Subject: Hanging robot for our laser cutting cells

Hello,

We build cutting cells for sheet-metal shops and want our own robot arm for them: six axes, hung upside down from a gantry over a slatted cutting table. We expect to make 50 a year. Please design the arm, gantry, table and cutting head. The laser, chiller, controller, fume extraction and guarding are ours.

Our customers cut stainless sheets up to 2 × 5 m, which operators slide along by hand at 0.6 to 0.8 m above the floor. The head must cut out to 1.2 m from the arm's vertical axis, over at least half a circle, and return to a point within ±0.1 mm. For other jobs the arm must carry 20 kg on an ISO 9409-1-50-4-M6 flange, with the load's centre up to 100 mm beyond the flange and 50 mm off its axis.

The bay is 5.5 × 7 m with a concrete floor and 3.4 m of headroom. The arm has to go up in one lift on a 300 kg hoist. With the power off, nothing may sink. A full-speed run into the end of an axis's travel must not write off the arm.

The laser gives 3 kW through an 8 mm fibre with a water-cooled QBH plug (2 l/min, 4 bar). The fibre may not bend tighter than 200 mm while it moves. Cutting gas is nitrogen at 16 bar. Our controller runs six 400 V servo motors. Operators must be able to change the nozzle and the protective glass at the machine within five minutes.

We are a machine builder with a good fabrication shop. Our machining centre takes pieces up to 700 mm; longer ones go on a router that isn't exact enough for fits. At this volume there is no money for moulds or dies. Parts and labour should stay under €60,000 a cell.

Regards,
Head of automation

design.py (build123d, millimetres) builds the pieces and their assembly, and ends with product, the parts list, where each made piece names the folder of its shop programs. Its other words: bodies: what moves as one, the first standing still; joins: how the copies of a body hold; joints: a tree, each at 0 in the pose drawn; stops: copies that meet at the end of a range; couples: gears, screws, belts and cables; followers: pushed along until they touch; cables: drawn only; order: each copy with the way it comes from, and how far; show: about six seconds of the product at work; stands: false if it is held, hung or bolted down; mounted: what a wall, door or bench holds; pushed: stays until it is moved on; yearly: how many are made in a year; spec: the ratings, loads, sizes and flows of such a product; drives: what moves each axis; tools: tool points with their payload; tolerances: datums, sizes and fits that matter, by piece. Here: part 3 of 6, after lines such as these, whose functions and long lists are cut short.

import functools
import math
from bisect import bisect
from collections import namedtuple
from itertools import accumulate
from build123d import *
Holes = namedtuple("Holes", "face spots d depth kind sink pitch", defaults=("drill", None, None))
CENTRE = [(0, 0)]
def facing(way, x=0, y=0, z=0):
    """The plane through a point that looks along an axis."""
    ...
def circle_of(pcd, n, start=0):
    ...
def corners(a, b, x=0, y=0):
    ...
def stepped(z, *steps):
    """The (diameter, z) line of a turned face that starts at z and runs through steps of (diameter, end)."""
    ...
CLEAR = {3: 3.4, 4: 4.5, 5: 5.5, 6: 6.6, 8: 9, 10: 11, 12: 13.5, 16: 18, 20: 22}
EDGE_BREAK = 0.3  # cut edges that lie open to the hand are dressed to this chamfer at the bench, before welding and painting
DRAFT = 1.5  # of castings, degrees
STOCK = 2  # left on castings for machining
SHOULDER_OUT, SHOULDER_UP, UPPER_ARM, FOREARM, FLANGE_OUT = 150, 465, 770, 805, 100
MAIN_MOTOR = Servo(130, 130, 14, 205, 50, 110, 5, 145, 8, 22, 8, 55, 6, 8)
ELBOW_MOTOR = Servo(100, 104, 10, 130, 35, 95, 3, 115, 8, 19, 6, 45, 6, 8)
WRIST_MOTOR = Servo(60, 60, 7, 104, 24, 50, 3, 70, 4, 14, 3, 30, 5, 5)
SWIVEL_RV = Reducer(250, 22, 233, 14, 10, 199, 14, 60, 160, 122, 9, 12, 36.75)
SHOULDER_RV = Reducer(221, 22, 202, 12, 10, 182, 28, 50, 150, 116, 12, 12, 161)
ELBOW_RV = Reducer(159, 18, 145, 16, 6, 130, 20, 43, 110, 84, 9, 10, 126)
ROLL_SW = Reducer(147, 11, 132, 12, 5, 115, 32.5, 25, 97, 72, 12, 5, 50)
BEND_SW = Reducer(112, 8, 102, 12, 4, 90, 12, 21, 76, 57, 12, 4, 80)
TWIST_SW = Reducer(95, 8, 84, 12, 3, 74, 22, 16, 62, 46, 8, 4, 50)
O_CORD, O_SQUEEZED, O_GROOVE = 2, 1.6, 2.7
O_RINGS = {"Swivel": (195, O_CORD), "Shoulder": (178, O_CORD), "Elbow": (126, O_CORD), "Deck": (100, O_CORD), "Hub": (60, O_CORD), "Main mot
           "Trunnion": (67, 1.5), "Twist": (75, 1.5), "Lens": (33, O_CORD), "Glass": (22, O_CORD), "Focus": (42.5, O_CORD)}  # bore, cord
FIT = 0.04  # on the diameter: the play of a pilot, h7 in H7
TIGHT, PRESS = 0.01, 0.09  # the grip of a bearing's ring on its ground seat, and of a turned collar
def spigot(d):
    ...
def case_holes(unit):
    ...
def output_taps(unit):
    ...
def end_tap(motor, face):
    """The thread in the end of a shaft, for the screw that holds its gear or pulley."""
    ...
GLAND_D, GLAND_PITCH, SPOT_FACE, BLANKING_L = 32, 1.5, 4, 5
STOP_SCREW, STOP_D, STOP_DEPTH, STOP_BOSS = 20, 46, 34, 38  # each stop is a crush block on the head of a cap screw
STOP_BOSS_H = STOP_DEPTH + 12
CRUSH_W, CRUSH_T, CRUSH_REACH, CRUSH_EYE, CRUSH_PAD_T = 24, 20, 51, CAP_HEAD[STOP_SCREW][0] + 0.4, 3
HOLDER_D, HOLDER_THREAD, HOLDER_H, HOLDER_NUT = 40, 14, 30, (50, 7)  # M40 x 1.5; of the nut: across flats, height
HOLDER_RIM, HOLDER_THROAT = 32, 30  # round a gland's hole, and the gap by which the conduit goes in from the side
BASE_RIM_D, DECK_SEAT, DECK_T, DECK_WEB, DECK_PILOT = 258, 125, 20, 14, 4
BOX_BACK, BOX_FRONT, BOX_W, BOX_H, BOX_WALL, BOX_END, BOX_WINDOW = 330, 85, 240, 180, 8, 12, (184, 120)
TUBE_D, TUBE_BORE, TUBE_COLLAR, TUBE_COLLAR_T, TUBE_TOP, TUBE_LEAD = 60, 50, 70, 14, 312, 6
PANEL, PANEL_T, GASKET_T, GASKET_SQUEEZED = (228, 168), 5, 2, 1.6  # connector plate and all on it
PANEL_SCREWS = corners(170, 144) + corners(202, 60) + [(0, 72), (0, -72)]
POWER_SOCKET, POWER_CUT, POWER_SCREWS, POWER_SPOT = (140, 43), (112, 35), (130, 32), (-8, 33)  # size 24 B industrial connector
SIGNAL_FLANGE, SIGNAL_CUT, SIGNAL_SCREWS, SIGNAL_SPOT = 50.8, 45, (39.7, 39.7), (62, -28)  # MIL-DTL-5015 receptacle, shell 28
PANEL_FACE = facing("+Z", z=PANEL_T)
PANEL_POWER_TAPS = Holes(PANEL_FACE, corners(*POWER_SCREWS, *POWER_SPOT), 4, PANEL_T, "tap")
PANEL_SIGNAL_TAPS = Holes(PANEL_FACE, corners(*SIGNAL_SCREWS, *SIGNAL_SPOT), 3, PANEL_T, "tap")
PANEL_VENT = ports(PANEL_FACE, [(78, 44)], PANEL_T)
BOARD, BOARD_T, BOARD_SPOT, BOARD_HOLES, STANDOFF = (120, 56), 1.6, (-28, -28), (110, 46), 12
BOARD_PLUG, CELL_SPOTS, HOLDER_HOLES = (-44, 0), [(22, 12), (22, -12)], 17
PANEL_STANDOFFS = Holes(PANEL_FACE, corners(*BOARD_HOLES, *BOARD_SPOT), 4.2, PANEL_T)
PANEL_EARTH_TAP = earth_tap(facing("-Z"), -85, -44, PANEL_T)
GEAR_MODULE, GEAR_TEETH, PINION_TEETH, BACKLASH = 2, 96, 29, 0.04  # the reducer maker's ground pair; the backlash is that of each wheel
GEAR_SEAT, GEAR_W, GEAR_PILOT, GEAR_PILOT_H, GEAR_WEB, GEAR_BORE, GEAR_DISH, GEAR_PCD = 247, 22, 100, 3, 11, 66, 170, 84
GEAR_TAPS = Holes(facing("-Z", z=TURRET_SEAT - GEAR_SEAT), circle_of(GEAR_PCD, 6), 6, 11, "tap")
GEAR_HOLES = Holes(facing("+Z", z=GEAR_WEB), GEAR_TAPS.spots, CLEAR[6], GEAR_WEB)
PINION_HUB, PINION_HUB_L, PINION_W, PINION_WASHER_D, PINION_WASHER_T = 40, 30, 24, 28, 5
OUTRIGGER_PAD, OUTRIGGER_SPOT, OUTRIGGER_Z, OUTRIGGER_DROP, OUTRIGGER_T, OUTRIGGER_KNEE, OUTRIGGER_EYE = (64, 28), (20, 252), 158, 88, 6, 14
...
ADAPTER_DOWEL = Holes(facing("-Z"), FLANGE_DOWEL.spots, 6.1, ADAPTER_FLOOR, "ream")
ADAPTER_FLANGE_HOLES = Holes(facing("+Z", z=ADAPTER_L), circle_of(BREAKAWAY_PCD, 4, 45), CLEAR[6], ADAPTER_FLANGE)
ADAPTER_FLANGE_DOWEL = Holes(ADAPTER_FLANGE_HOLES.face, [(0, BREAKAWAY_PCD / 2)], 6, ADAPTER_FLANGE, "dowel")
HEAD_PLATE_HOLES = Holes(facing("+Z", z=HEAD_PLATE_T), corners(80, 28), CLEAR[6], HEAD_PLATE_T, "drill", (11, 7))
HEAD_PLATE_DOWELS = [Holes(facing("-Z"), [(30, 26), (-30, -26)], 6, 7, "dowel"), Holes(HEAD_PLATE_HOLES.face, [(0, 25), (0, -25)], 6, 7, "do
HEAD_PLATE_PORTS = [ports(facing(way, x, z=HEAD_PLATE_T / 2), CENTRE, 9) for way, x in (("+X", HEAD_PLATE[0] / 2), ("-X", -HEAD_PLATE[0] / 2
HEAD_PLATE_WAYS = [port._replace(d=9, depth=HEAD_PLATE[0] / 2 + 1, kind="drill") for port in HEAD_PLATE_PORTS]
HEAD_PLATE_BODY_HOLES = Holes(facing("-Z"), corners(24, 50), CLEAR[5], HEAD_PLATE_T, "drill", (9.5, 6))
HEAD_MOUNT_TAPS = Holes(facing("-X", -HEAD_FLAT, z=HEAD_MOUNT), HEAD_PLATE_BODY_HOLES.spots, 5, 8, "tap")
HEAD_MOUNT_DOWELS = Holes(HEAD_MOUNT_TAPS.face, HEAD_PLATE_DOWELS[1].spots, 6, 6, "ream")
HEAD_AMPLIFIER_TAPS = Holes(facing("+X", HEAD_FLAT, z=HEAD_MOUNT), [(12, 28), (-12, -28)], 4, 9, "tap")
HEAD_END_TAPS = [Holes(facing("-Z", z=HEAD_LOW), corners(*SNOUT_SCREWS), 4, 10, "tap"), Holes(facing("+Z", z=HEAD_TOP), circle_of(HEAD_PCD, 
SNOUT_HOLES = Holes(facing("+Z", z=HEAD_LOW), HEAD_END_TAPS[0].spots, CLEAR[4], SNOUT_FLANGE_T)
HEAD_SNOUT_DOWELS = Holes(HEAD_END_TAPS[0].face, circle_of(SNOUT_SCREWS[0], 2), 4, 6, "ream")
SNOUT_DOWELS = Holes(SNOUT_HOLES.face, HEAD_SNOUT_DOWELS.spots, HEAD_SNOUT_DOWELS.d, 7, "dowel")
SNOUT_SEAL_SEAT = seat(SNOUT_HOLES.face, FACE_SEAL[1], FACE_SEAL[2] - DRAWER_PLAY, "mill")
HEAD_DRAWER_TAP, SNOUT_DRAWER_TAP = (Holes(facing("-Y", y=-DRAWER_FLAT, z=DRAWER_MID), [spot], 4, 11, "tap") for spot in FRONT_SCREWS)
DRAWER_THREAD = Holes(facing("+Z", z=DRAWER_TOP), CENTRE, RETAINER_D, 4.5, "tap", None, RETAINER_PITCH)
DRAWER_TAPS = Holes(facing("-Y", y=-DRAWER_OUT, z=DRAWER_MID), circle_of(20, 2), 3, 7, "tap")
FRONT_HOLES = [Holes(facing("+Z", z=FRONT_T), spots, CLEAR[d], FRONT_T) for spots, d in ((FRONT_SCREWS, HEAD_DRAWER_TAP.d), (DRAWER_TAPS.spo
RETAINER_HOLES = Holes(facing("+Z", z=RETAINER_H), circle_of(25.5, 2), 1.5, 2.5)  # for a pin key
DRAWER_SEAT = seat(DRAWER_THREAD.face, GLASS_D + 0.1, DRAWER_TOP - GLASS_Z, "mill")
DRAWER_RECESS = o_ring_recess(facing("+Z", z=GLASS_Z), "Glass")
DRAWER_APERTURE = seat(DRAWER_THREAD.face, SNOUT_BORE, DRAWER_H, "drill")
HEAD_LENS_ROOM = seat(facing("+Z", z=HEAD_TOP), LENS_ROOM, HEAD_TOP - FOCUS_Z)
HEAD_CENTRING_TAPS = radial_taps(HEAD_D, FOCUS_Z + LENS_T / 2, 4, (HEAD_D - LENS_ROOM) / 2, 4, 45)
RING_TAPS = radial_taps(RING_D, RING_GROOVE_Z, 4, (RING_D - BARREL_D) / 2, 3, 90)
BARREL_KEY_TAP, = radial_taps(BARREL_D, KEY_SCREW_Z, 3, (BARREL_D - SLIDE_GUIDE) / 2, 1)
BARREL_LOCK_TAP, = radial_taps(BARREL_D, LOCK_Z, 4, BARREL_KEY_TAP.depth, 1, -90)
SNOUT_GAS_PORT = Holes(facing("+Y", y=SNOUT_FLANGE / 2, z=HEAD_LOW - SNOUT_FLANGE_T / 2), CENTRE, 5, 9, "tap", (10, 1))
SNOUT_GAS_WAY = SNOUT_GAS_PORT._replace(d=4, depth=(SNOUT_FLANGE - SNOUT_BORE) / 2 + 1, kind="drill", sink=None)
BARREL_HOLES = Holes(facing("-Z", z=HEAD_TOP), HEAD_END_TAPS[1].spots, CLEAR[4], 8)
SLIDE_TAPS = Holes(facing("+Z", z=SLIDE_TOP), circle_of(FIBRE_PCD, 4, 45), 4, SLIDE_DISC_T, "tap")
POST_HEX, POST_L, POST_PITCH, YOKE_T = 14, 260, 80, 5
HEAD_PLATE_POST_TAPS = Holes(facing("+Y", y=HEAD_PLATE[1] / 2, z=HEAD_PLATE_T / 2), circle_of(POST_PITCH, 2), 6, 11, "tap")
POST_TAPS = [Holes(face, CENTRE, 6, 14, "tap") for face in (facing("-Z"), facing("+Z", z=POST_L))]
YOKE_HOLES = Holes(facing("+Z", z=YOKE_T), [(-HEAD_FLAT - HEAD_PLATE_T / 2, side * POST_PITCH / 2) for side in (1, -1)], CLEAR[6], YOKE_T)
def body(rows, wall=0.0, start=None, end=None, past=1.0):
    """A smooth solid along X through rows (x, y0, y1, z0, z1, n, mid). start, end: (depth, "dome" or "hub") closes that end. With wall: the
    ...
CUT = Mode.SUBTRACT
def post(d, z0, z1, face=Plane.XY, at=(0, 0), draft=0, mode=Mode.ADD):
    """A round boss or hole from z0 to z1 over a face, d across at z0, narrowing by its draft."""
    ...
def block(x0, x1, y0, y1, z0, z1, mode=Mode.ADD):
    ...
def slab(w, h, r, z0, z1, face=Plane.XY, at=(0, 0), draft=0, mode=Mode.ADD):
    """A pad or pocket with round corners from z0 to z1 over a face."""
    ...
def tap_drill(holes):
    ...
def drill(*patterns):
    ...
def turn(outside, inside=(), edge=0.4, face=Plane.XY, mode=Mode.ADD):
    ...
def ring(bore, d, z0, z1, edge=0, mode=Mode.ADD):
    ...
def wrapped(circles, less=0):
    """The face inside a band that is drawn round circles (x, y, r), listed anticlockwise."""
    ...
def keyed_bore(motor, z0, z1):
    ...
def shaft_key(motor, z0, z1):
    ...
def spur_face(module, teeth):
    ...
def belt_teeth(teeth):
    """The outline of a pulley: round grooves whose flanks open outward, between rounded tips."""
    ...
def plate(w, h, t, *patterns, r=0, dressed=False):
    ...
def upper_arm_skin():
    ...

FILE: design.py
@functools.cache
def upper_arm_room():
    """The cable way through the link."""
    with BuildPart() as room:
        add(body(ARM_ROWS, ARM_WALL, **ARM_ENDS))
        for hub in HUBS:
            post(hub.unit.od + 27, 0, hub.seat + hub.plate - 10, at=(hub.x, 0), mode=CUT)
            post(hub.opening + 8, 0, hub.seat + hub.plate + STOCK, at=(hub.x, 0), mode=CUT)
            post(hub.boss_d - 8, hub.top - 16, hub.top, at=(hub.x, 0), mode=CUT)
            post(hub.opening, hub.seat + hub.plate + STOCK, hub.top + STOCK, at=(hub.x, 0))
        for holes in ARM_CLAMP_TAPS:
            post(holes.sink[0] - 2, -holes.depth, 0, holes.face, mode=CUT)
    return room.part


def make_upper_arm():
    with BuildPart() as arm:
        add(upper_arm_skin())
        add(upper_arm_room(), mode=CUT)
        for hub, free in zip(HUBS, RIMS_FREE):
            post(hub.boss_d + 4, hub.top, hub.top + STOCK, at=(hub.x, 0), mode=CUT)
            rim = hub.boss_d / 2 - (hub.top - ARM_MID - 4) * math.tan(math.radians(DRAFT))
            with BuildSketch(Plane(Pos(hub.x, 0, hub.top) * Rot(0, 0, -free / 2) * Location(Plane.XZ))):  # the rim's edge is broken where it stands free of the link
                Polygon((rim - 2 * EDGE_BREAK, EDGE_BREAK), (rim + EDGE_BREAK, -2 * EDGE_BREAK), (rim + EDGE_BREAK, EDGE_BREAK), align=None)
            revolve(axis=Axis((hub.x, 0, 0), (0, 0, 1)), revolution_arc=free, mode=CUT)
        drill(*ARM_SEATS, *ARM_RECESSES, *ARM_HUB_FACES, *ARM_HUB_HOLES, *ARM_SPIGOT_HOLES, *ARM_COVER_TAPS, *ARM_CLAMP_TAPS, ARM_TOOLING, *ARM_HUB_TOOLING, ARM_EARTH_TAP, *ARM_ZEROS)
    return arm.part


def cowl(hub):
    """The harness passes a hub's cover on the axis, so that it only twists as the joint turns."""
    ceiling = hub.cowl - COWL_WALL
    with BuildPart() as cover:
        turn([*stepped(0, (hub.boss_d - 6, HUB_COVER_T)), (hub.opening + 2, HUB_COVER_T), (COWL_TOP, hub.cowl)],
             [(hub.opening - 4, 0), (COWL_TOP - 4, ceiling), *stepped(ceiling, (GLAND_D + 0.5, hub.cowl))], edge=0)
        drill(Holes(facing("+Z", z=HUB_COVER_T), circle_of(hub.cover_pcd, 6), CLEAR[5], HUB_COVER_T))
    return cover.part


def make_shoulder_cover():
    return cowl(SHOULDER_HUB)


def make_elbow_hub_cover():
    return cowl(ELBOW_HUB)


# ---- Elbow


def plinth(less=0):
    """The flat pad beside the roll motor; with less, the hollow in it."""
    with BuildSketch(Plane.XY.offset(ELBOW_MID)) as plan:
        Polygon(*PLINTH, align=None)
        fillet(plan.vertices(), 22)
        if less:
            offset(amount=-less)
    with BuildPart() as pad:
        extrude(plan.sketch, amount=PLINTH_FAR - less - ELBOW_MID, taper=DRAFT)
        extrude(plan.sketch, amount=PLINTH_NEAR + less - ELBOW_MID, taper=DRAFT)
        fillet(pad.edges().group_by(Axis.Z)[0] + pad.edges().group_by(Axis.Z)[-1], 5)
    return pad.part


@functools.cache
def elbow_skin():
    with BuildPart() as skin:
        add(body(ELBOW_ROWS, **ELBOW_ENDS))
        add(plinth())
        post(ELBOW_RV.od + 7, 20, ELBOW_SEAT + STOCK, draft=DRAFT)
        post(STOP_D + 4, 20, ELBOW_SEAT + STOCK, at=ELBOW_STOP_TAP.spots[0], draft=DRAFT)
        post(GLAND_BOSS, -ELBOW_GLAND.depth, STOCK, ELBOW_GLAND.face)
        for spot in ELBOW_TOOLING.spots:
            post(17, -16, 0, ELBOW_TOOLING.face, spot, DRAFT)
    return skin.part

@functools.cache
def elbow_room():
    """The motors' room, open toward the dome and bored through to both reducers."""
    raw_rim, raw_seat = DOME_RIM - STOCK, MOTOR_3_SEAT - STOCK
    with BuildPart() as room:
        add(body(ELBOW_ROWS, ELBOW_WALL, **ELBOW_ENDS))
        add(plinth(ELBOW_WALL))
        block(DOME_END + 8, 300, -200, 200, -200, 200, CUT)
        post(ELBOW_RV.od + 1, raw_seat + 14, 100, mode=CUT)
        post(ELBOW_MOTOR.pcd + 22, raw_seat, 100, mode=CUT)
        post(STOP_BOSS, ELBOW_SEAT - STOP_BOSS_H, 100, at=ELBOW_STOP_TAP.spots[0], mode=CUT)
        for side in (1, -1):
            slab(40, 18, 6, raw_seat, 100, at=(MOTOR_4_FACE - BRACKET_BACK, ROLL_CENTRES + side * BRACKET_SCREWS[0][0]), mode=CUT)
        for spot in DOME_SCREWS:
            post(DOME_BOSS, raw_rim - 10, DOME_RIM + DOME_BOSS_H, at=spot, mode=CUT)
        block(-150, DOME_END - STOCK, -150, 150, -160, raw_rim)
        turn(stepped(raw_seat - 1, (ELBOW_MOTOR.pilot - 2 * STOCK, MOTOR_3_SEAT + MOTOR_3_WALL), (ELBOW_RV.body - 2 * STOCK, ELBOW_SEAT + STOCK)), edge=0)
        turn(stepped(DOME_END - 10, (ROLL_SW.body - 2 * STOCK, ROLL_SEAT + STOCK), (ELBOW_NOSE_BORE.d - 2 * STOCK, ELBOW_NOSE + STOCK)), edge=0, face=facing("+X"))
    return room.part


def make_elbow_housing():
    with BuildPart() as housing:
        add(elbow_skin())
        add(elbow_room(), mode=CUT)
        block(-150, DOME_END, -150, 150, -160, DOME_RIM, CUT)
        block(-150, 300, -200, 200, ELBOW_SEAT, 100, CUT)
        block(ELBOW_NOSE, 300, -200, 200, -200, 200, CUT)
        post(ELBOW_MOTOR.pcd + 24, MOTOR_3_SEAT - STOCK, MOTOR_3_SEAT, mode=CUT)
        post(GLAND_BOSS + 1, 0, 2 * STOCK, ELBOW_GLAND.face, mode=CUT)
        for side in (1, -1):
            slab(*BRACKET_PAD, 9.9, MOTOR_3_SEAT - STOCK, BRACKET_DROP, at=(MOTOR_4_FACE - BRACKET_BACK, ROLL_CENTRES + side * BRACKET_SCREWS[0][0]), mode=CUT)
        drill(ELBOW_RV_SEAT, ELBOW_RV_TAPS, ELBOW_STOP_TAP, ELBOW_MOTOR_RECESS, ELBOW_MOTOR_SEAT, ELBOW_MOTOR_TAPS, ELBOW_PORT, ELBOW_BRACKET_TAPS, ELBOW_DOME_TAPS)
        drill(ELBOW_NOSE_BORE, ELBOW_ROLL_SEAT, ELBOW_ROLL_TAPS, ELBOW_EARTH_TAP, ELBOW_GLAND, ELBOW_TOOLING, *ELBOW_ZEROS)
    return housing.part


def make_elbow_crush_block():
    """It has a nose for each end of the range, and a set screw, toward +x, keeps them square to the upper arm's lug."""
    with BuildPart() as stop:
        with BuildSketch():
            Circle(STOP_D / 2)
            for side in (1, -1):
                Rectangle(ELBOW_CRUSH_REACH, ELBOW_CRUSH_W, side * ELBOW_CRUSH_ANGLE, align=(Align.MIN, Align.CENTER))
            Circle(CRUSH_EYE / 2, mode=CUT)
        extrude(amount=ELBOW_CRUSH_T)
        drill(ELBOW_CRUSH_TAP)
    return stop.part


def make_elbow_dome():
    with BuildPart() as room:
        add(body(ELBOW_ROWS, DOME_WALL, **ELBOW_ENDS))
        for spot in DOME_SCREWS:
            post(14, -160, 0, at=spot, mode=CUT)
    with BuildPart() as dome:
        add(body(ELBOW_ROWS, **ELBOW_ENDS))
        block(-150, DOME_END - DOME_GAP, -150, 150, -160, DOME_RIM, Mode.INTERSECT)
        add(room.part, mode=CUT)
        drill(Holes(facing("-Z", z=DOME_RIM - 100), ELBOW_DOME_TAPS.spots, CLEAR[4], 100, "drill", (8.5, 100 - 2 * COVER_GRIP)))
    return dome.part


# ---- Forearm


@functools.cache
def forearm_skin():
    back = FORE_L - FORE_FLANGE_T - STOCK
    with BuildPart() as skin:
        with BuildSketch(Plane.XZ):
            with BuildLine():
                rest = Polyline((FORE_NECK / 2, FORE_NECK_Z), (FORE_FRONT / 2, back), (FORE_FLANGE_D / 2 + STOCK, back), (FORE_FLANGE_D / 2 + STOCK, FORE_L + 3 + STOCK), (0, FORE_L + 3 + STOCK),
                                (0, -OUTPUT_PILOT - STOCK), (FORE_HEEL / 2 + STOCK, -OUTPUT_PILOT - STOCK), (FORE_HEEL / 2 + STOCK, 7), (FORE_HEEL / 2 - 1, 8))
                RadiusArc(rest @ 1, rest @ 0, 48)
            make_face()
        revolve(axis=Axis.Z)
    return skin.part


@functools.cache
def forearm_room():
    bore = FORE_NECK - 2 * FORE_WALL
    with BuildPart() as room:
        turn([(LINER_BORE, -OUTPUT_PILOT - STOCK), (LINER_BORE, FORE_WEB + STOCK), (bore, FORE_WEB + STOCK), (bore, FORE_NECK_Z), (FORE_MOUTH, FORE_L - 40), (FORE_MOUTH, FORE_L + 3 + STOCK)], edge=0)
    return room.part


FORE_HEEL_LINE = stepped(-OUTPUT_PILOT, (FORE_HEEL, 8))
FORE_HEEL_BORE = stepped(-OUTPUT_PILOT, (ROLL_SW.out_d, 0), (LINER_COLLAR + 0.4, 3), (LINER_BORE + 2 * STOCK, FORE_WEB + STOCK))
FORE_FLANGE_LINE = stepped(FORE_L - FORE_FLANGE_T, (FORE_FLANGE_D, FORE_L), (spigot(FORE_SPIGOT), FORE_L + 3))
FORE_SEAT_LINE = [*stepped(FORE_CLAMP_Z, (FORE_SEAT, FORE_L + 1)), (FORE_SEAT + 2, FORE_L + 3)]


def make_forearm_tube():
    back = FORE_L - FORE_FLANGE_T
    with BuildPart() as tube:
        add(forearm_skin())
        add(forearm_room(), mode=CUT)
        turn([*FORE_HEEL_LINE, (FORE_FLANGE_D + 10, 8), (FORE_FLANGE_D + 10, back - FORE_RELIEF_L), (FORE_RELIEF, back - FORE_RELIEF_L), (FORE_RELIEF, back), *FORE_FLANGE_LINE],
             FORE_HEEL_BORE + [(1, FORE_WEB + STOCK), (1, FORE_CLAMP_Z), *FORE_SEAT_LINE], mode=Mode.INTERSECT)
        drill(FORE_SPOT_FACES, FORE_OUTPUT_HOLES, FORE_FLANGE_HOLES, FORE_DOWEL, FORE_ZERO)
    return tube.part


# ---- Wrist


@functools.cache
def wrist_housing_skin():
    with BuildPart() as skin:
        add(body(WRIST_ROWS, **WRIST_ENDS))
        block(400, 900, -100, 100, -WRIST_SIDE - STOCK, WRIST_SIDE + STOCK, Mode.INTERSECT)
    return skin.part


@functools.cache
def wrist_housing_rooms():
    """The motor bay, and the fork's slot with the bores of its cheeks."""
    side = WRIST_SIDE + STOCK
    with BuildPart() as bay:
        with Locations((BAY_X, 0, 0)):
            Box(*BAY)
        fillet(bay.edges(), 8)
        slab(*BAY_WINDOW, 4, -side, side, at=(BAY_X, 0))
        post(96, WRIST_START - STOCK, BAY_X, facing("+X"))
    with BuildPart() as slot:
        slab(300, FORK_GAP, 12, -100, 100, facing("+Y"), (FORK_BACK + 150, 0))
        for way in (1, -1):
            post(FORK_HUB_D, way * FORK_HUB_GAP / 2, way * (FORK_GAP / 2 + 1), at=(FOREARM, 0), mode=CUT)
            post(BEND_SW.od - 3, way * (BEND_FLOOR + STOCK), way * side, at=(FOREARM, 0))
        post(BEND_SW.body - 2 * STOCK, -side, side, at=(FOREARM, 0))
    return bay.part, slot.part


def make_wrist_housing():
    with BuildPart() as housing:
        add(wrist_housing_skin())
        add(wrist_housing_rooms(), mode=CUT)
        block(WRIST_START, 900, -100, 100, -WRIST_SIDE, WRIST_SIDE, Mode.INTERSECT)
        for taps in WRIST_PLATE_TAPS:
            slab(*LEDGE, LEDGE_CORNER, 0, 20, taps.face, mode=CUT)
        drill(*WRIST_COUNTERBORES, *WRIST_SEATS, *WRIST_SEAT_TAPS, *WRIST_PLATE_TAPS, *WRIST_COVER_TAPS, *WRIST_TOOLING, WRIST_EARTH_TAP, WRIST_TUBE_SEAT, WRIST_TUBE_TAPS, WRIST_DOWEL, WRIST_ZERO)
    return housing.part


def make_belt_cover():
    with BuildPart() as room:
        add(body(WRIST_ROWS, COVER_WALL, **WRIST_ENDS))
        block(400, 530, -100, 100, -100, 100, CUT)
        for spot in COVER_SCREWS:
            post(12, 0, 100, at=spot, mode=CUT)
    with BuildPart() as cover:
        add(body(WRIST_ROWS, **WRIST_ENDS))
        block(WRIST_START + DOME_GAP, 900, -100, 100, WRIST_SIDE, 100, Mode.INTERSECT)
        post(COVER_RING[0], COVER_TOP - 6, COVER_TOP + 2, at=(FOREARM, 0), draft=10)  # boss over the pulley
        with Locations((FOREARM, 0, COVER_TOP + 2)):
            Torus(COVER_RING[1] / 2 - 4, 1.8, mode=CUT)
        post(COVER_DISH[1], COVER_TOP + 1, COVER_TOP - 1.2, at=(COVER_DISH[0], 0), draft=30, mode=CUT)
        add(room.part, mode=CUT)
        drill(Holes(facing("+Z", z=100), COVER_SCREWS, CLEAR[4], 100 - WRIST_SIDE, "drill", (8, 100 - WRIST_SIDE - COVER_GRIP)))
    return cover.part


@functools.cache
def wrist_body_skin():
    with BuildPart() as skin:
        for way in (1, -1):
            post(BODY_D, 0, way * (BODY_SIDE + STOCK), draft=DRAFT)
        turn([(BODY_NOSE_D, 0), (BODY_NOSE_D, 44), (BODY_FLARE_D, 54), (BODY_FLARE_D, TWIST_SEAT + STOCK)], edge=0, face=facing("+X"))
    return skin.part


@functools.cache
def wrist_body_room():
    with BuildPart() as room:
        post(BODY_CAVITY - 2 * STOCK, -BODY_SIDE - STOCK, BODY_FLOOR - STOCK)
        turn(stepped(0, (BODY_PASSAGE, TWIST_SEAT - TWIST_SW.depth + 1), (TWIST_SW.body - 2 * STOCK, TWIST_SEAT + STOCK)), edge=0, face=facing("+X"))
    return room.part


def make_wrist_body():
    with BuildPart() as wrist:
        add(wrist_body_skin())
        add(wrist_body_room(), mode=CUT)
        block(-60, TWIST_SEAT, -60, 60, -BODY_SIDE, BODY_SIDE, Mode.INTERSECT)
        drill(BODY_PILOT, BODY_OUTPUT_HOLES, BODY_TRUNNION_FACE, BODY_TRUNNION_RECESS, BODY_BORE, BODY_TRUNNION_TAPS)
        drill(BODY_TWIST_RECESS, BODY_TWIST_SEAT, BODY_TWIST_TAPS, *BODY_PORTS, *BODY_ZEROS)
    return wrist.part


# ---- Small pieces of the joints. Each turned one has its outside and its bore as (diameter, z) lines.

TUBE_L = TUBE_TOP - DECK_SEAT
CABLE_TUBE = [*stepped(-TUBE_COLLAR_T, (TUBE_COLLAR + PRESS, 0), (TUBE_D, TUBE_L - TUBE_LEAD)), (TUBE_D - 4, TUBE_L)], stepped(-TUBE_COLLAR_T, (TUBE_BORE, TUBE_L))
GEAR_TOP, PINION_TOP = GEAR_W - GEAR_PILOT_H, PINION_HUB_L + PINION_W
PINION_SEAT = MAIN_MOTOR.tip - MAIN_MOTOR.collar + 1
SWIVEL_GEAR = stepped(-GEAR_PILOT_H, (GEAR_MODULE * (GEAR_TEETH + 2), GEAR_TOP)), stepped(-GEAR_PILOT_H, (GEAR_PILOT, 0), (GEAR_BORE, GEAR_WEB), (GEAR_DISH, GEAR_TOP))
PINION = stepped(0, (PINION_HUB, PINION_HUB_L), (GEAR_MODULE * (PINION_TEETH + 2), PINION_TOP)), stepped(0, (MAIN_MOTOR.shaft, PINION_SEAT), (30, PINION_TOP))
ROLL_PULLEY_END = ROLL_PULLEY_W + ROLL_PULLEY_PILOT
ROLL_PULLEY = (stepped(0, (2 * (pitch_r(ROLL_TEETH) - BELT_LAND), ROLL_PULLEY_TEETH_W), (ROLL_PULLEY_FLANGE, ROLL_PULLEY_END)),
               stepped(0, (ROLL_BORE, ROLL_PULLEY_W), (ROLL_INPUT_D, ROLL_PULLEY_END)))
LINER = stepped(3 - LINER_L, (LINER_D, 0), (LINER_COLLAR, 3)), [(LINER_D - 2, 3 - LINER_L), *stepped(9 - LINER_L, (LINER_BORE, 3))]
TRUNNION = (stepped(CROSS_SEAL_Z, (BODY_CAVITY - FIT, TRUNNION_SEAT), (TRUNNION_D, TRUNNION_SEAT + TRUNNION_T), (SUPPORT_BEARING[3] - 0.5, SUPPORT_Z), (SUPPORT_BEARING[0] + TIGHT, TRUNNION_END)),
            stepped(CROSS_SEAL_Z, (CROSS_SEAL[1], CROSS_Z[0] - 0.5), (CROSS_BEARING[1] - TIGHT, CROSS_Z[0] + CROSS_BEARING[2]), (CROSS_BEARING[1] - 3, CROSS_Z[1]), (CROSS_BEARING[1] - TIGHT, TRUNNION_END)))
CARRIER_NOSE = SUPPORT_Z - 2 - BEND_FLOOR
BEARING_CARRIER = (stepped(CARRIER_NOSE, (BEND_SW.body - FIT, 0), (BEND_SW.od, BEND_SW.flange)),
                   stepped(CARRIER_NOSE, (SUPPORT_BEARING[1] - TIGHT, SUPPORT_Z + SUPPORT_BEARING[2] + 0.5 - BEND_FLOOR), (SUPPORT_BEARING[1] - 4, BEND_SW.flange)))
CROSS_SHAFT = stepped(CROSS_ENDS[0], (WRIST_MOTOR.shaft - FIT / 2, MITRE_BACK), (CROSS_SEAL[0], CROSS_Z[0] - 1), (SPACER_D, CROSS_Z[0]), (CROSS_BEARING[0] + TIGHT, PULLEY_Z - 1), (WRIST_MOTOR.shaft - FIT / 2, CROSS_ENDS[1])), []
LONG_SPACER, SHORT_SPACER = ((stepped(0, (SPACER_D, length)), stepped(0, (CROSS_BEARING[0] + 0.25, length))) for length in (CROSS_Z[1] - CROSS_Z[0] - CROSS_BEARING[2], PULLEY_Z - TRUNNION_END))
WRIST_CAP = stepped(0.5, (CAP_D, CAP_H)), stepped(0.5, (TWIST_SW.od + 0.4, TWIST_SW.flange), (TWIST_SW.body + 0.4, CAP_H - 1.5), (TWIST_SW.out_d + 2, CAP_H))
TOOL_FLANGE = stepped(-3, (FLANGE_SPIGOT - FIT, 0), (FLANGE_D, FLANGE_T)), stepped(-3, (16, FLANGE_T - FLANGE_RECESS_H), (FLANGE_RECESS, FLANGE_T))


def turned(lines, *patterns):
    with BuildPart() as piece:
        turn(*lines)
        drill(*patterns)
    return piece.part


HUB_SPIGOT = stepped(-HUB_SPIGOT_OUT, (spigot(OUTPUT_PILOT_D), 0), (HUB_SPIGOT_D + HUB_SPIGOT_TIGHT, HUB_SPIGOT_L)), stepped(-HUB_SPIGOT_OUT, (tap_drill(HUB_SPIGOT_PORT), HUB_SPIGOT_L))


def make_hub_spigot():
    """The reducer's grease goes in through it."""
    return turned(HUB_SPIGOT, HUB_SPIGOT_PORT)


def make_connector_plate():
    with BuildPart() as panel:
        slab(*PANEL, 8, 0, PANEL_T)
        slab(*POWER_CUT, 3, 0, PANEL_T, at=POWER_SPOT, mode=CUT)
        post(SIGNAL_CUT, 0, PANEL_T, at=SIGNAL_SPOT, mode=CUT)
        drill(Holes(PANEL_FACE, PANEL_SCREWS, CLEAR[5], PANEL_T), PANEL_POWER_TAPS, PANEL_SIGNAL_TAPS, PANEL_VENT, PANEL_STANDOFFS, PANEL_EARTH_TAP)
    return panel.part


def make_connector_gasket():
    with BuildPart() as gasket:
        slab(*PANEL, 8, 0, GASKET_T)
        slab(*BOX_WINDOW, 10, 0, GASKET_T, mode=CUT)
        drill(Holes(facing("+Z", z=GASKET_T), PANEL_SCREWS, CLEAR[5], GASKET_T))
    return gasket.part


def make_battery_board():
    return plate(*BOARD, BOARD_T, Holes(facing("+Z", z=BOARD_T), corners(*BOARD_HOLES) + [(x + way * HOLDER_HOLES / 2, y) for x, y in CELL_SPOTS for way in (1, -1)], 3.2, BOARD_T))


def make_cable_tube():
    return turned(CABLE_TUBE)


def make_swivel_gear():
    with BuildPart() as gear:
        turn(*SWIVEL_GEAR)
        extrude(Pos(0, 0, -GEAR_PILOT_H) * spur_face(GEAR_MODULE, GEAR_TEETH), amount=GEAR_W, dir=(0, 0, 1), mode=Mode.INTERSECT)
        drill(GEAR_HOLES)
    return gear.part


def make_swivel_pinion():
    with BuildPart() as pinion:
        turn(*PINION)
        extrude(spur_face(GEAR_MODULE, PINION_TEETH), amount=PINION_TOP, dir=(0, 0, 1), mode=Mode.INTERSECT)
        keyed_bore(MAIN_MOTOR, 0, PINION_TOP)
    return pinion.part


def make_roll_pulley():
    with BuildPart() as pulley:
        turn(*ROLL_PULLEY)
        extrude(Face(Wire.make_circle(ROLL_PULLEY_FLANGE / 2)) - belt_teeth(ROLL_TEETH), amount=ROLL_PULLEY_TEETH_W, dir=(0, 0, 1), mode=CUT)
        drill(ROLL_PULLEY_HOLES)
    return pulley.part


def make_roll_liner():
    return turned(LINER)


def tension_slots(face, spots, depth):
    with BuildSketch(face) as slots:
        with Locations(*spots):
            SlotCenterToCenter(SLOT_TRAVEL, CLEAR[5])
    extrude(slots.sketch, amount=-depth, mode=CUT)


def make_roll_motor_bracket():
    inside = BRACKET_DROP - BRACKET_T
    with BuildPart() as bracket:
        with BuildSketch(Plane.YZ) as side:
            Polygon((-BRACKET_TOP, 0), (inside, 0), (inside, -BRACKET_FOOT), (BRACKET_DROP, -BRACKET_FOOT), (BRACKET_DROP, BRACKET_T), (-BRACKET_TOP, BRACKET_T), align=None)
            fillet(side.vertices().sort_by_distance((inside, 0))[0], BRACKET_T)
            fillet(side.vertices().sort_by_distance((BRACKET_DROP, BRACKET_T))[0], 2 * BRACKET_T)
        extrude(amount=BRACKET_W / 2, both=True)
        chamfer(bracket.edges().filter_by(Axis.Z).group_by(Axis.Y)[0], BRACKET_CORNER)
        post(MOTOR_HOLE, 0, BRACKET_T, mode=CUT)
        tension_slots(facing("-Y", y=inside), BRACKET_SCREWS, BRACKET_T)
        drill(BRACKET_TAPS)
    return bracket.part


def make_pinion_washer():
    with BuildPart() as washer:
        ring(CLEAR[8], PINION_WASHER_D, 0, PINION_WASHER_T)
    return washer.part


def make_motor_plate():
    with BuildPart() as mount:
        slab(*MOTOR_PLATE, 7, 0, MOTOR_PLATE_T)
        post(MOTOR_HOLE, 0, MOTOR_PLATE_T, mode=CUT)
        tension_slots(facing("+Z", z=MOTOR_PLATE_T), corners(*PLATE_SCREWS), MOTOR_PLATE_T)
        drill(MOTOR_PLATE_TAPS)
    return mount.part


def make_trunnion():
    return turned(TRUNNION, TRUNNION_HOLES)


def make_bearing_carrier():
    return turned(BEARING_CARRIER, CARRIER_HOLES)


def key_slot(z, length, height, mode):
    with BuildSketch(facing("+X", WRIST_MOTOR.shaft / 2 - KEY_DEPTH, z=z)) as slot:
        SlotOverall(length, WRIST_MOTOR.key, rotation=90)
    extrude(slot.sketch, amount=height, mode=mode)


def make_cross_shaft():
    with BuildPart() as shaft:
        turn(*CROSS_SHAFT)
        key_slot(KEY_Z[0], KEY_L, KEY_DEPTH, CUT)
        key_slot(KEY_Z[1] + KEY_L / 2, 2 * KEY_L, KEY_DEPTH, CUT)
        drill(*CROSS_TAPS)
    return shaft.part


def make_long_spacer():
    return turned(LONG_SPACER)


def make_short_spacer():
    return turned(SHORT_SPACER)

def make_wrist_cap():
    return turned(WRIST_CAP, CAP_HOLES)


def make_tool_flange():
    return turned(TOOL_FLANGE, FLANGE_TAPS, FLANGE_DOWEL, FLANGE_HOLES, FLANGE_ZERO)


# ---- Cutting head

HEAD_ADAPTER = (stepped(-4, (FLANGE_RECESS - FIT, 0), (ADAPTER_D, ADAPTER_L - ADAPTER_FLANGE), (BREAKAWAY_D, ADAPTER_L)), [(0, -4), (0, ADAPTER_FLOOR), *stepped(ADAPTER_FLOOR, (ADAPTER_BORE, ADAPTER_L))])
HEAD_BODY = stepped(HEAD_LOW, (HEAD_D, HEAD_TOP)), stepped(HEAD_LOW, (APERTURE, HEAD_TOP))
LENS_ROOF = COLLIMATOR_Z + LENS_T + O_SQUEEZED
BARREL = stepped(HEAD_TOP, (HEAD_D, HEAD_TOP + BARREL_HOLES.depth), (BARREL_D - FIT, BARREL_TOP)), stepped(HEAD_TOP, (LENS_SEAT, LENS_ROOF), (APERTURE, LENS_ROOF + LENS_LEDGE), (SLIDE_GUIDE, BARREL_TOP))
BARREL_GROOVES = [(BARREL_D - 2 * O_SQUEEZED, O_GROOVE, FRICTION_Z), (*RING_GROOVE, RING_GROOVE_Z)]  # floor, width, middle: for the ring's friction, and for its screws
SLIDE_LOW, SLIDE_THREAD_Z = LENS_ROOF + LENS_LEDGE + SLIDE_TRAVEL + 0.4, (BARREL_TOP + SLIDE_TRAVEL + 1, SLIDE_TOP - SLIDE_DISC_T - 3)
FOCUS_SLIDE = (stepped(SLIDE_LOW, (SLIDE_GUIDE - FIT, SLIDE_THREAD_Z[0]), (SLIDE_THREAD, SLIDE_THREAD_Z[1]), (SLIDE_GUIDE, SLIDE_TOP - SLIDE_DISC_T), (SLIDE_DISC, SLIDE_TOP)),
               stepped(SLIDE_LOW, (SLIDE_BORE, SLIDE_TOP - 4), (APERTURE, SLIDE_TOP)))
FOCUS_RING = stepped(RING_LOW, (RING_D, RING_TOP)), stepped(RING_LOW, (BARREL_D, BARREL_TOP), (SLIDE_THREAD, RING_TOP))
LENS_SLEEVE = stepped(FOCUS_Z + LENS_T, (LENS_ROOM - 0.1, HEAD_TOP - 1), (LENS_D, COLLIMATOR_Z)), stepped(FOCUS_Z + LENS_T, (APERTURE, COLLIMATOR_Z))
SNOUT_THREAD = Holes(facing("-Z", z=CERAMIC_TOP), CENTRE, CERAMIC_THREAD, 9, "tap", None, 1)
SNOUT = stepped(CERAMIC_TOP, (SNOUT_D, HEAD_LOW - SNOUT_FLANGE_T), (SNOUT_FLANGE, HEAD_LOW)), stepped(CERAMIC_TOP, (SNOUT_BORE, HEAD_LOW))
FRONT_TOP = DRAWER_MID + FRONT[1] / 2 + 1
RETAINER = [(GLASS_D - 0.4, 0), (RETAINER_D, 1.2), (RETAINER_D, RETAINER_H)], stepped(0, (O_RINGS["Glass"][0], RETAINER_H))
NOZZLE_TOP, NOZZLE_RELIEF, NOZZLE_BORE, NOZZLE_THROAT = NOZZLE_H + 7, 2, 8, 5
NOZZLE = ([(4, 0), (NOZZLE_D, NOZZLE_H - 4), (NOZZLE_D, NOZZLE_H), *stepped(NOZZLE_H, (NOZZLE_THREAD - 1.6, NOZZLE_H + NOZZLE_RELIEF), (NOZZLE_THREAD, NOZZLE_TOP))],
          [(ORIFICE, 0), (ORIFICE, NOZZLE_THROAT - (NOZZLE_BORE - ORIFICE) / 2 / math.tan(math.radians(59))), (NOZZLE_BORE, NOZZLE_THROAT), (NOZZLE_BORE, NOZZLE_TOP)])


def make_head_adapter():
    return turned(HEAD_ADAPTER, ADAPTER_HOLES, ADAPTER_DOWEL, ADAPTER_FLANGE_HOLES, ADAPTER_FLANGE_DOWEL)


def make_head_plate():
    return plate(*HEAD_PLATE, HEAD_PLATE_T, HEAD_PLATE_HOLES, HEAD_PLATE_BODY_HOLES, *HEAD_PLATE_DOWELS, *HEAD_PLATE_PORTS, *HEAD_PLATE_WAYS, HEAD_PLATE_POST_TAPS, r=3)


def drawer_outline(z, less=0, out=DRAWER_OUT):
    with BuildSketch(Plane.XY.offset(z)) as outline:
        Circle((DRAWER_W - less) / 2)
        Rectangle(DRAWER_W - less, out, align=(Align.CENTER, Align.MAX))
    return outline.sketch


def make_head_body():
    with BuildPart() as head:
        turn(*HEAD_BODY)
        block(-HEAD_FLAT, HEAD_FLAT, -HEAD_D, HEAD_D, HEAD_LOW, HEAD_TOP, Mode.INTERSECT)
        block(-HEAD_D, HEAD_D, -HEAD_D, -DRAWER_FLAT, HEAD_LOW, FRONT_TOP, CUT)
        extrude(drawer_outline(HEAD_LOW), amount=DRAWER_H, mode=CUT)
        drill(HEAD_LENS_ROOM, HEAD_MOUNT_TAPS, HEAD_MOUNT_DOWELS, HEAD_AMPLIFIER_TAPS, *HEAD_END_TAPS, HEAD_SNOUT_DOWELS, *HEAD_CENTRING_TAPS, HEAD_DRAWER_TAP)
    return head.part


def make_glass_drawer():
    with BuildPart() as drawer:
        extrude(drawer_outline(DRAWER_LOW, DRAWER_PLAY), amount=DRAWER_TOP - DRAWER_LOW)
        chamfer(drawer.edges().group_by(Axis.Z)[0].sort_by(Axis.Y)[1:], DRAWER_LEAD)  # rides onto the seal
        drill(DRAWER_THREAD, DRAWER_SEAT, DRAWER_RECESS, DRAWER_APERTURE, DRAWER_TAPS)
    return drawer.part


def make_glass_retainer():
    return turned(RETAINER, RETAINER_HOLES)


def make_drawer_front():
    return plate(*FRONT, FRONT_T, *FRONT_HOLES, r=4)


def make_drawer_gasket():
    with BuildPart() as gasket:
        slab(*FRONT, 4, 0, FOAM_T)
        block(-DRAWER_W / 2, DRAWER_W / 2, -DRAWER_H / 2, DRAWER_H / 2, 0, FOAM_T, CUT)
        drill(FRONT_HOLES[0])
    return gasket.part


def make_collimator_barrel():
    with BuildPart() as barrel:
        turn(*BARREL)
        for floor, wide, z in BARREL_GROOVES:
            ring(floor, BARREL_D, z - wide / 2, z + wide / 2, mode=CUT)
        drill(BARREL_HOLES, BARREL_KEY_TAP, BARREL_LOCK_TAP)
    return barrel.part


def slide_key_way():
    """Its ends are the slide's stops."""
    with BuildSketch(facing("+X", SLIDE_GUIDE / 2 - KEY_WAY_DEPTH, z=KEY_SCREW_Z)) as slot:
        SlotCenterToCenter(2 * SLIDE_TRAVEL, BARREL_KEY_TAP.d + 0.1, 90)
    return slot.sketch


def make_focus_slide():
    with BuildPart() as slide:
        turn(*FOCUS_SLIDE)
        extrude(slide_key_way(), amount=KEY_WAY_DEPTH, mode=CUT)
        drill(SLIDE_TAPS)
    return slide.part


def make_focus_ring():
    with BuildPart() as focus:
        turn(*FOCUS_RING)
        with BuildSketch(Plane.XZ) as vee:
            Polygon((-TICK_DEPTH, RING_TOP), (0, RING_TOP - TICK_DEPTH), (TICK_DEPTH, RING_TOP), align=None)
        tick = Pos(0, TICK_L - RING_D / 2) * extrude(vee.sketch, amount=TICK_L + 1, mode=Mode.PRIVATE)
        with PolarLocations(0, RING_TICKS):
            add(tick, mode=CUT)
        drill(*RING_TAPS)
    return focus.part


def make_lens_sleeve():
    return turned(LENS_SLEEVE)


def make_nozzle_tube():
    with BuildPart() as snout:
        turn(*SNOUT)
        block(-SNOUT_FLANGE, SNOUT_FLANGE, -SNOUT_FLANGE, -DRAWER_FLAT, CERAMIC_TOP, HEAD_LOW, CUT)
        drill(SNOUT_THREAD, SNOUT_HOLES, SNOUT_DOWELS, SNOUT_SEAL_SEAT, SNOUT_DRAWER_TAP, SNOUT_GAS_PORT, SNOUT_GAS_WAY)
    return snout.part


def make_nozzle():
    with BuildPart() as nozzle:
        turn(*NOZZLE, edge=0)
    return nozzle.part


# ---- The conduit's brackets


def holder_eye(x, y, opening):
    """The hole for a split gland, with its throat toward that angle."""
    with Locations(Pos(x, y) * Rot(0, 0, opening)):
        Circle(HOLDER_D / 2 + 0.25, mode=CUT)
        Rectangle(2 * HOLDER_RIM, HOLDER_THROAT, align=(Align.MIN, Align.CENTER), mode=CUT)


def make_conduit_post():
    with BuildPart() as pillar:
        hexagon(POST_HEX, 0, POST_L)
        drill(*POST_TAPS)
    return pillar.part


def make_conduit_yoke():
    with BuildPart() as yoke:
        with BuildSketch():
            add(wrapped([(0, 0, HOLDER_RIM), *((x, y, 10) for x, y in YOKE_HOLES.spots)]))
            holder_eye(0, 0, 0)
        extrude(amount=YOKE_T)
        drill(YOKE_HOLES)
    return yoke.part


def ear_foot():
    side, tip = EAR_SIDE - 2 * EAR_T, -EAR_OUT - HOLDER_RIM
    with BuildSketch() as foot:
        Polygon((-55, side), (tip, side), (tip, side - 24), (-FORE_FLANGE_D / 2, -side), (-55, -side), align=None)
        Circle(FORE_RELIEF / 2 + 0.5, mode=CUT)
    return foot.sketch


def ear_wing(start):
    """The upright, from y = start."""
    with BuildSketch() as wing:
        with Locations((-EAR_OUT, EAR_AHEAD)):
            Circle(HOLDER_RIM)
            Rectangle(2 * HOLDER_RIM, EAR_AHEAD - start, align=(Align.CENTER, Align.MAX))
        holder_eye(-EAR_OUT, EAR_AHEAD, 90)
    return wing.sketch


def make_conduit_ear():
    bend = 2 * EAR_T
    with BuildPart() as ear:
        extrude(ear_foot(), amount=EAR_T, dir=(0, 0, 1))
        with BuildSketch(facing("+X", -EAR_OUT, EAR_SIDE - bend, bend)):
            Circle(bend)
            Circle(EAR_T, mode=CUT)
            Rectangle(bend, bend, align=(Align.MIN, Align.MAX), mode=Mode.INTERSECT)
        extrude(amount=HOLDER_RIM, both=True)
        extrude(facing("-Y", y=EAR_SIDE) * ear_wing(bend), amount=EAR_T, dir=(0, -1, 0))
        drill(EAR_HOLES)
    return ear.part


def outrigger_plan(start):
    """The flat arm, from y = start."""
    half = OUTRIGGER_PAD[0] / 2
    with BuildSketch() as plan:
        add(wrapped([(0, OUTRIGGER_KNEE, half), (*OUTRIGGER_EYE, HOLDER_RIM)]))
        with Locations((0, start)):
            Rectangle(2 * half, OUTRIGGER_KNEE - start, align=(Align.CENTER, Align.MIN))
        fillet(plan.vertices().sort_by_distance((half, OUTRIGGER_KNEE - half))[0], 15)
        holder_eye(*OUTRIGGER_EYE, 90)
    return plan.sketch


def make_conduit_outrigger():
    top, bend = OUTRIGGER_DROP + OUTRIGGER_PAD[1] / 2, 2 * OUTRIGGER_T
    with BuildPart() as outrigger:
        with BuildSketch(Plane.YZ) as foot:
            Polygon((0, 0), (2 * bend, 0), (2 * bend, OUTRIGGER_T), (OUTRIGGER_T, OUTRIGGER_T), (OUTRIGGER_T, top), (0, top), align=None)
            fillet(foot.vertices().sort_by_distance((OUTRIGGER_T, OUTRIGGER_T))[0], OUTRIGGER_T)
            fillet(foot.vertices().sort_by_distance((0, 0))[0], bend)
        extrude(amount=OUTRIGGER_PAD[0] / 2, both=True)
        extrude(outrigger_plan(bend), amount=OUTRIGGER_T, dir=(0, 0, 1))
        bend_lines = outrigger.edges().filter_by(Axis.X).sort_by_distance((0, 0, 0))[:4]
        chamfer([edge for edge in outrigger.edges() if edge not in bend_lines and not math.isclose(edge.length, OUTRIGGER_T)], EDGE_BREAK)
        drill(OUTRIGGER_HOLES)
    return outrigger.part


# ---- Bought: servo motors. The flange is on z = 0, the shaft points to +z and the sockets lie toward -y.

Inside = namedtuple("Inside", "journal bearing_d bearing_w front rear can gap core_end")


def servo_inside(motor):
    journal, wide = motor.shaft + 3, round(motor.side / 10)
    return Inside(journal, journal + 2 * round(motor.side / 11), wide, -wide - 2, 2 + wide - motor.body, round(0.86 * motor.side), round(0.55 * motor.side), -wide - 6 - round(0.48 * motor.body))


def power_socket(motor):
    return -0.1 * motor.side, -0.57 * motor.side, 0.3 * motor.side - motor.body


def encoder_socket(motor):
    return 0.12 * motor.side, -0.57 * motor.side, -motor.body - 2


@functools.cache
def make_servo_housing(motor):
    inside, (x, y, z), side = servo_inside(motor), power_socket(motor), motor.side
    with BuildPart() as housing:
        slab(motor.square, motor.square, side / 12 + motor.square - side, -motor.flange, 0)
        post(spigot(motor.pilot), 0, motor.pilot_h)
        for across, start, end in ((side, -motor.flange, -motor.flange - 8), (side - 2, -motor.flange, inside.core_end), (side, inside.core_end, -motor.body)):
            with BuildSketch(Plane.XY.offset(start)):
                RegularPolygon(across / 2, 8, major_radius=False, rotation=22.5)
            extrude(amount=end - start)
        block(x - 0.1 * side, x + 0.1 * side, -0.65 * side, -0.45 * side, 2 - motor.body, z)
        turn(stepped(-motor.body, (inside.journal + 1, 2 - motor.body), (inside.bearing_d, inside.rear), (inside.can, inside.front), (inside.bearing_d, -2), (inside.journal + 1, motor.pilot_h)), edge=0, mode=CUT)
        drill(Holes(facing("+Z"), circle_of(motor.pcd, 4, 45), CLEAR[motor.screw], motor.flange))
    return housing.part


@functools.cache
def make_servo_stator(motor):
    inside = servo_inside(motor)
    with BuildPart() as stator:
        ring(inside.gap + 1, inside.can, inside.core_end, inside.front - 4)
    return stator.part


@functools.cache
def make_servo_rotor(motor):
    inside = servo_inside(motor)
    with BuildPart() as rotor:
        turn(stepped(-motor.body - motor.encoder / 2, (inside.journal - FIT, inside.rear + FIT), (inside.journal + 4, inside.core_end), (inside.gap, inside.front - 4),
                     (inside.journal + 4, inside.front - FIT), (inside.journal - FIT, motor.collar), (motor.shaft - FIT / 2, motor.tip)))
        shaft_key(motor, motor.collar + 1, motor.tip - 1)
        drill(end_tap(motor, facing("+Z", z=motor.tip)))
    return rotor.part


@functools.cache
def make_servo_bearing(motor):
    inside = servo_inside(motor)
    with BuildPart() as bearing:
        ring(inside.journal, inside.bearing_d, 0, inside.bearing_w)
    return bearing.part


@functools.cache
def make_servo_brake(motor):
    inside = servo_inside(motor)
    with BuildPart() as brake:
        ring(inside.journal + 5, inside.can, inside.rear, inside.core_end - 6)
    return brake.part


@functools.cache
def make_servo_encoder(motor):
    (x, y, z), side = encoder_socket(motor), motor.side
    with BuildPart() as encoder:
        post(0.8 * side, -motor.body - motor.encoder, -motor.body)
        fillet(encoder.edges().group_by(Axis.Z)[0], side / 12)
        block(x - 0.07 * side, x + 0.07 * side, -0.63 * side, -0.3 * side, z - 0.5 * motor.encoder, z)
        post(servo_inside(motor).journal + 1, -motor.body - motor.encoder / 2 - 1, -motor.body, mode=CUT)
    return encoder.part


# ---- Bought: cycloidal reducers. The case seats on z = 0 and the output looks up.

Cycloid = namedtuple("Cycloid", "journal race ring bearing_w top low high input posts post_d")
SWIVEL_INPUT_D, SWIVEL_INPUT_BORE, INPUT_WALL = 84, 64, 12


def cycloid_inside(unit):
    journal = unit.out_pcd + unit.out_screw + 6
    section, wide = round((unit.body - journal) / 4), round(unit.body / 14)
    shaft = {SWIVEL_RV: SWIVEL_INPUT_D, SHOULDER_RV: MAIN_MOTOR.shaft + 14, ELBOW_RV: ELBOW_MOTOR.shaft + 14}[unit]
    return Cycloid(journal, journal + 2 * section, journal + section, wide, unit.rise - 8, wide - unit.depth, unit.rise - unit.out_screw - 16, shaft, (journal + shaft) / 2, round((journal - shaft) / 4))


def o_ring_seat(unit):
    return unit.body - 2 * O_SQUEEZED, -unit.depth / 2


@functools.cache
def make_cycloid_case(unit):
    inside, (groove, at) = cycloid_inside(unit), o_ring_seat(unit)
    with BuildPart() as case:
        turn(stepped(-unit.depth, (spigot(unit.body), at - O_GROOVE / 2), (groove, at + O_GROOVE / 2), (spigot(unit.body), 0), (unit.od, unit.flange), (unit.body, inside.top)),
             stepped(-unit.depth, (inside.race + FIT, inside.low + FIT), (inside.ring, inside.top - inside.bearing_w - FIT), (inside.race + FIT, inside.top)))
        drill(case_holes(unit))
    return case.part


@functools.cache
def make_cycloid_carrier(unit):
    inside = cycloid_inside(unit)
    mouth = TUBE_D + 2 if unit == SWIVEL_RV else OUTPUT_PILOT_D
    with BuildPart() as carrier:
        turn(stepped(inside.high, (inside.journal, inside.top + 1), (spigot(unit.out_d), unit.rise)), stepped(inside.high, (inside.input + 0.1, inside.top), (mouth, unit.rise)))
        ring(inside.input + 0.1, inside.journal, -unit.depth, inside.low)
        for spot in circle_of(inside.posts, 6):  # three cranks and three pillars
            post(inside.post_d, inside.low, inside.high, at=spot)
        drill(output_taps(unit))
        if unit == SWIVEL_RV:  # ways for the grease, between the posts
            drill(Holes(facing("+Z", z=unit.rise), circle_of(inside.input + 10, 3, 30), 6, unit.rise - inside.high))
    return carrier.part


@functools.cache
def make_cycloid_bearing(unit):
    inside = cycloid_inside(unit)
    with BuildPart() as bearing:
        ring(inside.journal, inside.race, 0, inside.bearing_w, edge=0.5)
    return bearing.part


@functools.cache
def make_cycloid_disc(unit):
    inside = cycloid_inside(unit)
    with BuildPart() as disc:
        with BuildSketch():
            with Locations((1.5, 0)):  # throw of the cranks
                Circle(inside.ring / 2 - 2)
                Circle(inside.input / 2 + 2.5, mode=CUT)
            with PolarLocations(inside.posts / 2, 6):
                Circle(inside.post_d / 2, mode=CUT)
        extrude(amount=(inside.high - inside.low) / 2 - 1)
    return disc.part


def make_swivel_input():
    end, inside = GEAR_TAPS.face.origin.Z, cycloid_inside(SWIVEL_RV)
    with BuildPart() as shaft:
        turn(stepped(end, (GEAR_PILOT - FIT, end + 16), (SWIVEL_INPUT_D, inside.low + FIT), (SWIVEL_INPUT_D + 1.8, inside.high - FIT), (SWIVEL_INPUT_D, inside.top - 1)), stepped(end, (SWIVEL_INPUT_BORE, inside.top - 1)))
        drill(GEAR_TAPS)
    return shaft.part


@functools.cache
def make_input_gear(unit, motor, behind):
    """The input of a reducer whose motor's flange lies so far behind its seat."""
    floor, top = motor.tip + 1 - behind, cycloid_inside(unit).top - 2
    with BuildPart() as gear:
        post(cycloid_inside(unit).input, motor.collar - behind, top)
        keyed_bore(motor, motor.collar - behind, floor)
        drill(Holes(facing("+Z", z=top), CENTRE, CLEAR[motor.end_screw], top - floor, "drill", (15, top - floor - INPUT_WALL)))
    return gear.part


# ---- Bought: strain wave reducers, laid out as the cycloidal ones

Wave = namedtuple("Wave", "journal race top disc floor shaft")
ROLLER_W = 7


def wave_inside(unit):
    return Wave(unit.out_pcd + unit.out_screw + 5, unit.body - 8, unit.rise - 3, unit.rise - 2 * unit.out_screw - 4, 4 - unit.depth, ROLL_INPUT_D if unit == ROLL_SW else WRIST_MOTOR.shaft + 3)


def roller_z(unit):
    return wave_inside(unit).top - 1.5 - ROLLER_W


@functools.cache
def make_wave_housing(unit):
    inside, race = wave_inside(unit), roller_z(unit)
    with BuildPart() as housing:
        turn(stepped(-unit.depth, (spigot(unit.body), 0), (unit.od, unit.flange), (spigot(unit.body), inside.top)),
             stepped(-unit.depth, (inside.shaft, inside.floor), (inside.journal + 0.5, inside.floor + 9), (inside.journal + 4, race - FIT), (inside.race + FIT, race + ROLLER_W + FIT), (inside.journal + 4, inside.top)))
        drill(case_holes(unit))
    return housing.part


@functools.cache
def make_wave_output(unit):
    inside = wave_inside(unit)
    hollow = {ROLL_SW: [(ROLL_BORE, unit.rise)], BEND_SW: [(20, unit.rise)], TWIST_SW: [(16, unit.rise - 4), (FLANGE_SPIGOT, unit.rise)]}[unit]
    with BuildPart() as output:  # the flexspline's cup and the output flange
        turn(stepped(inside.floor + 1, (inside.journal, inside.top + 0.5), (spigot(unit.out_d), unit.rise)), stepped(inside.floor + 1, (inside.journal - 2, inside.disc), *hollow))
        drill(output_taps(unit))
    return output.part


@functools.cache
def make_wave_bearing(unit):
    inside = wave_inside(unit)
    with BuildPart() as bearing:
        ring(inside.journal, inside.race, roller_z(unit), roller_z(unit) + ROLLER_W, edge=0.4)
    return bearing.part


def make_roll_input():
    inside = wave_inside(ROLL_SW)
    with BuildPart() as generator:
        turn(stepped(-ROLL_INPUT_END, (inside.shaft - FIT, inside.floor + FIT), (inside.journal - 2 - FIT, inside.floor + 9), (ROLL_BORE + 8, inside.disc - FIT)), stepped(-ROLL_INPUT_END, (ROLL_BORE, inside.disc - FIT)))
        drill(ROLL_INPUT_TAPS)
    return generator.part


BEND_INPUT = (BEND_FLOOR + BEND_SW.flange - PULLEY_Z, BEND_FLOOR + BEND_SW.flange - CROSS_ENDS[1])  # shoulder and end of the input shaft
TWIST_INPUT = (MITRE_BACK - TWIST_SEAT, CROSS_ENDS[0] - TWIST_SEAT)


@functools.cache
def make_wave_input(unit, shoulder, end):
    inside = wave_inside(unit)
    with BuildPart() as generator:
        turn(stepped(end, (WRIST_MOTOR.shaft - FIT / 2, shoulder), (inside.shaft - FIT, inside.floor + FIT), (inside.journal - 2 - FIT, inside.floor + 9), (24, inside.disc - FIT)))
        shaft_key(WRIST_MOTOR, end + 1, shoulder - 1)
        drill(end_tap(WRIST_MOTOR, facing("-Z", z=end)))
    return generator.part


# ---- Bought: drive parts


def make_motor_pulley():
    with BuildPart() as pulley:
        extrude(belt_teeth(PULLEY_TEETH), amount=PULLEY_W, dir=(0, 0, 1))
        for z in (0, PULLEY_W - 1.5):
            post(PULLEY_FLANGE, z, z + 1.5)
        post(PULLEY_BOSS, -PULLEY_BOSS_L, 0)
        keyed_bore(WRIST_MOTOR, -PULLEY_BOSS_L, PULLEY_W)
        drill(*PULLEY_TAPS)
    return pulley.part


def make_plain_pulley():
    """The wrist's driven pulleys have no flanges, so that their belts slide on from the side."""
    with BuildPart() as pulley:
        extrude(belt_teeth(PULLEY_TEETH), amount=PULLEY_W, dir=(0, 0, 1))
        post(22, PULLEY_HUB, PULLEY_W, mode=CUT)
        keyed_bore(WRIST_MOTOR, 0, PULLEY_HUB)
    return pulley.part


def make_belt(driven, teeth):
    """From the motor's pulley at the origin to the driven one on +x."""
    wheels = [(0, 0, pitch_r(PULLEY_TEETH)), (belt_centres(driven, PULLEY_TEETH, teeth), 0, pitch_r(driven))]
    with BuildPart() as belt:
        extrude(Pos(0, 0, (PULLEY_W - BELT_W) / 2) * wrapped(wheels, -BELT_BACK), amount=BELT_W, dir=(0, 0, 1))
        extrude(wrapped(wheels, BELT_LAND), amount=PULLEY_W, dir=(0, 0, 1), mode=CUT)
    return belt.part
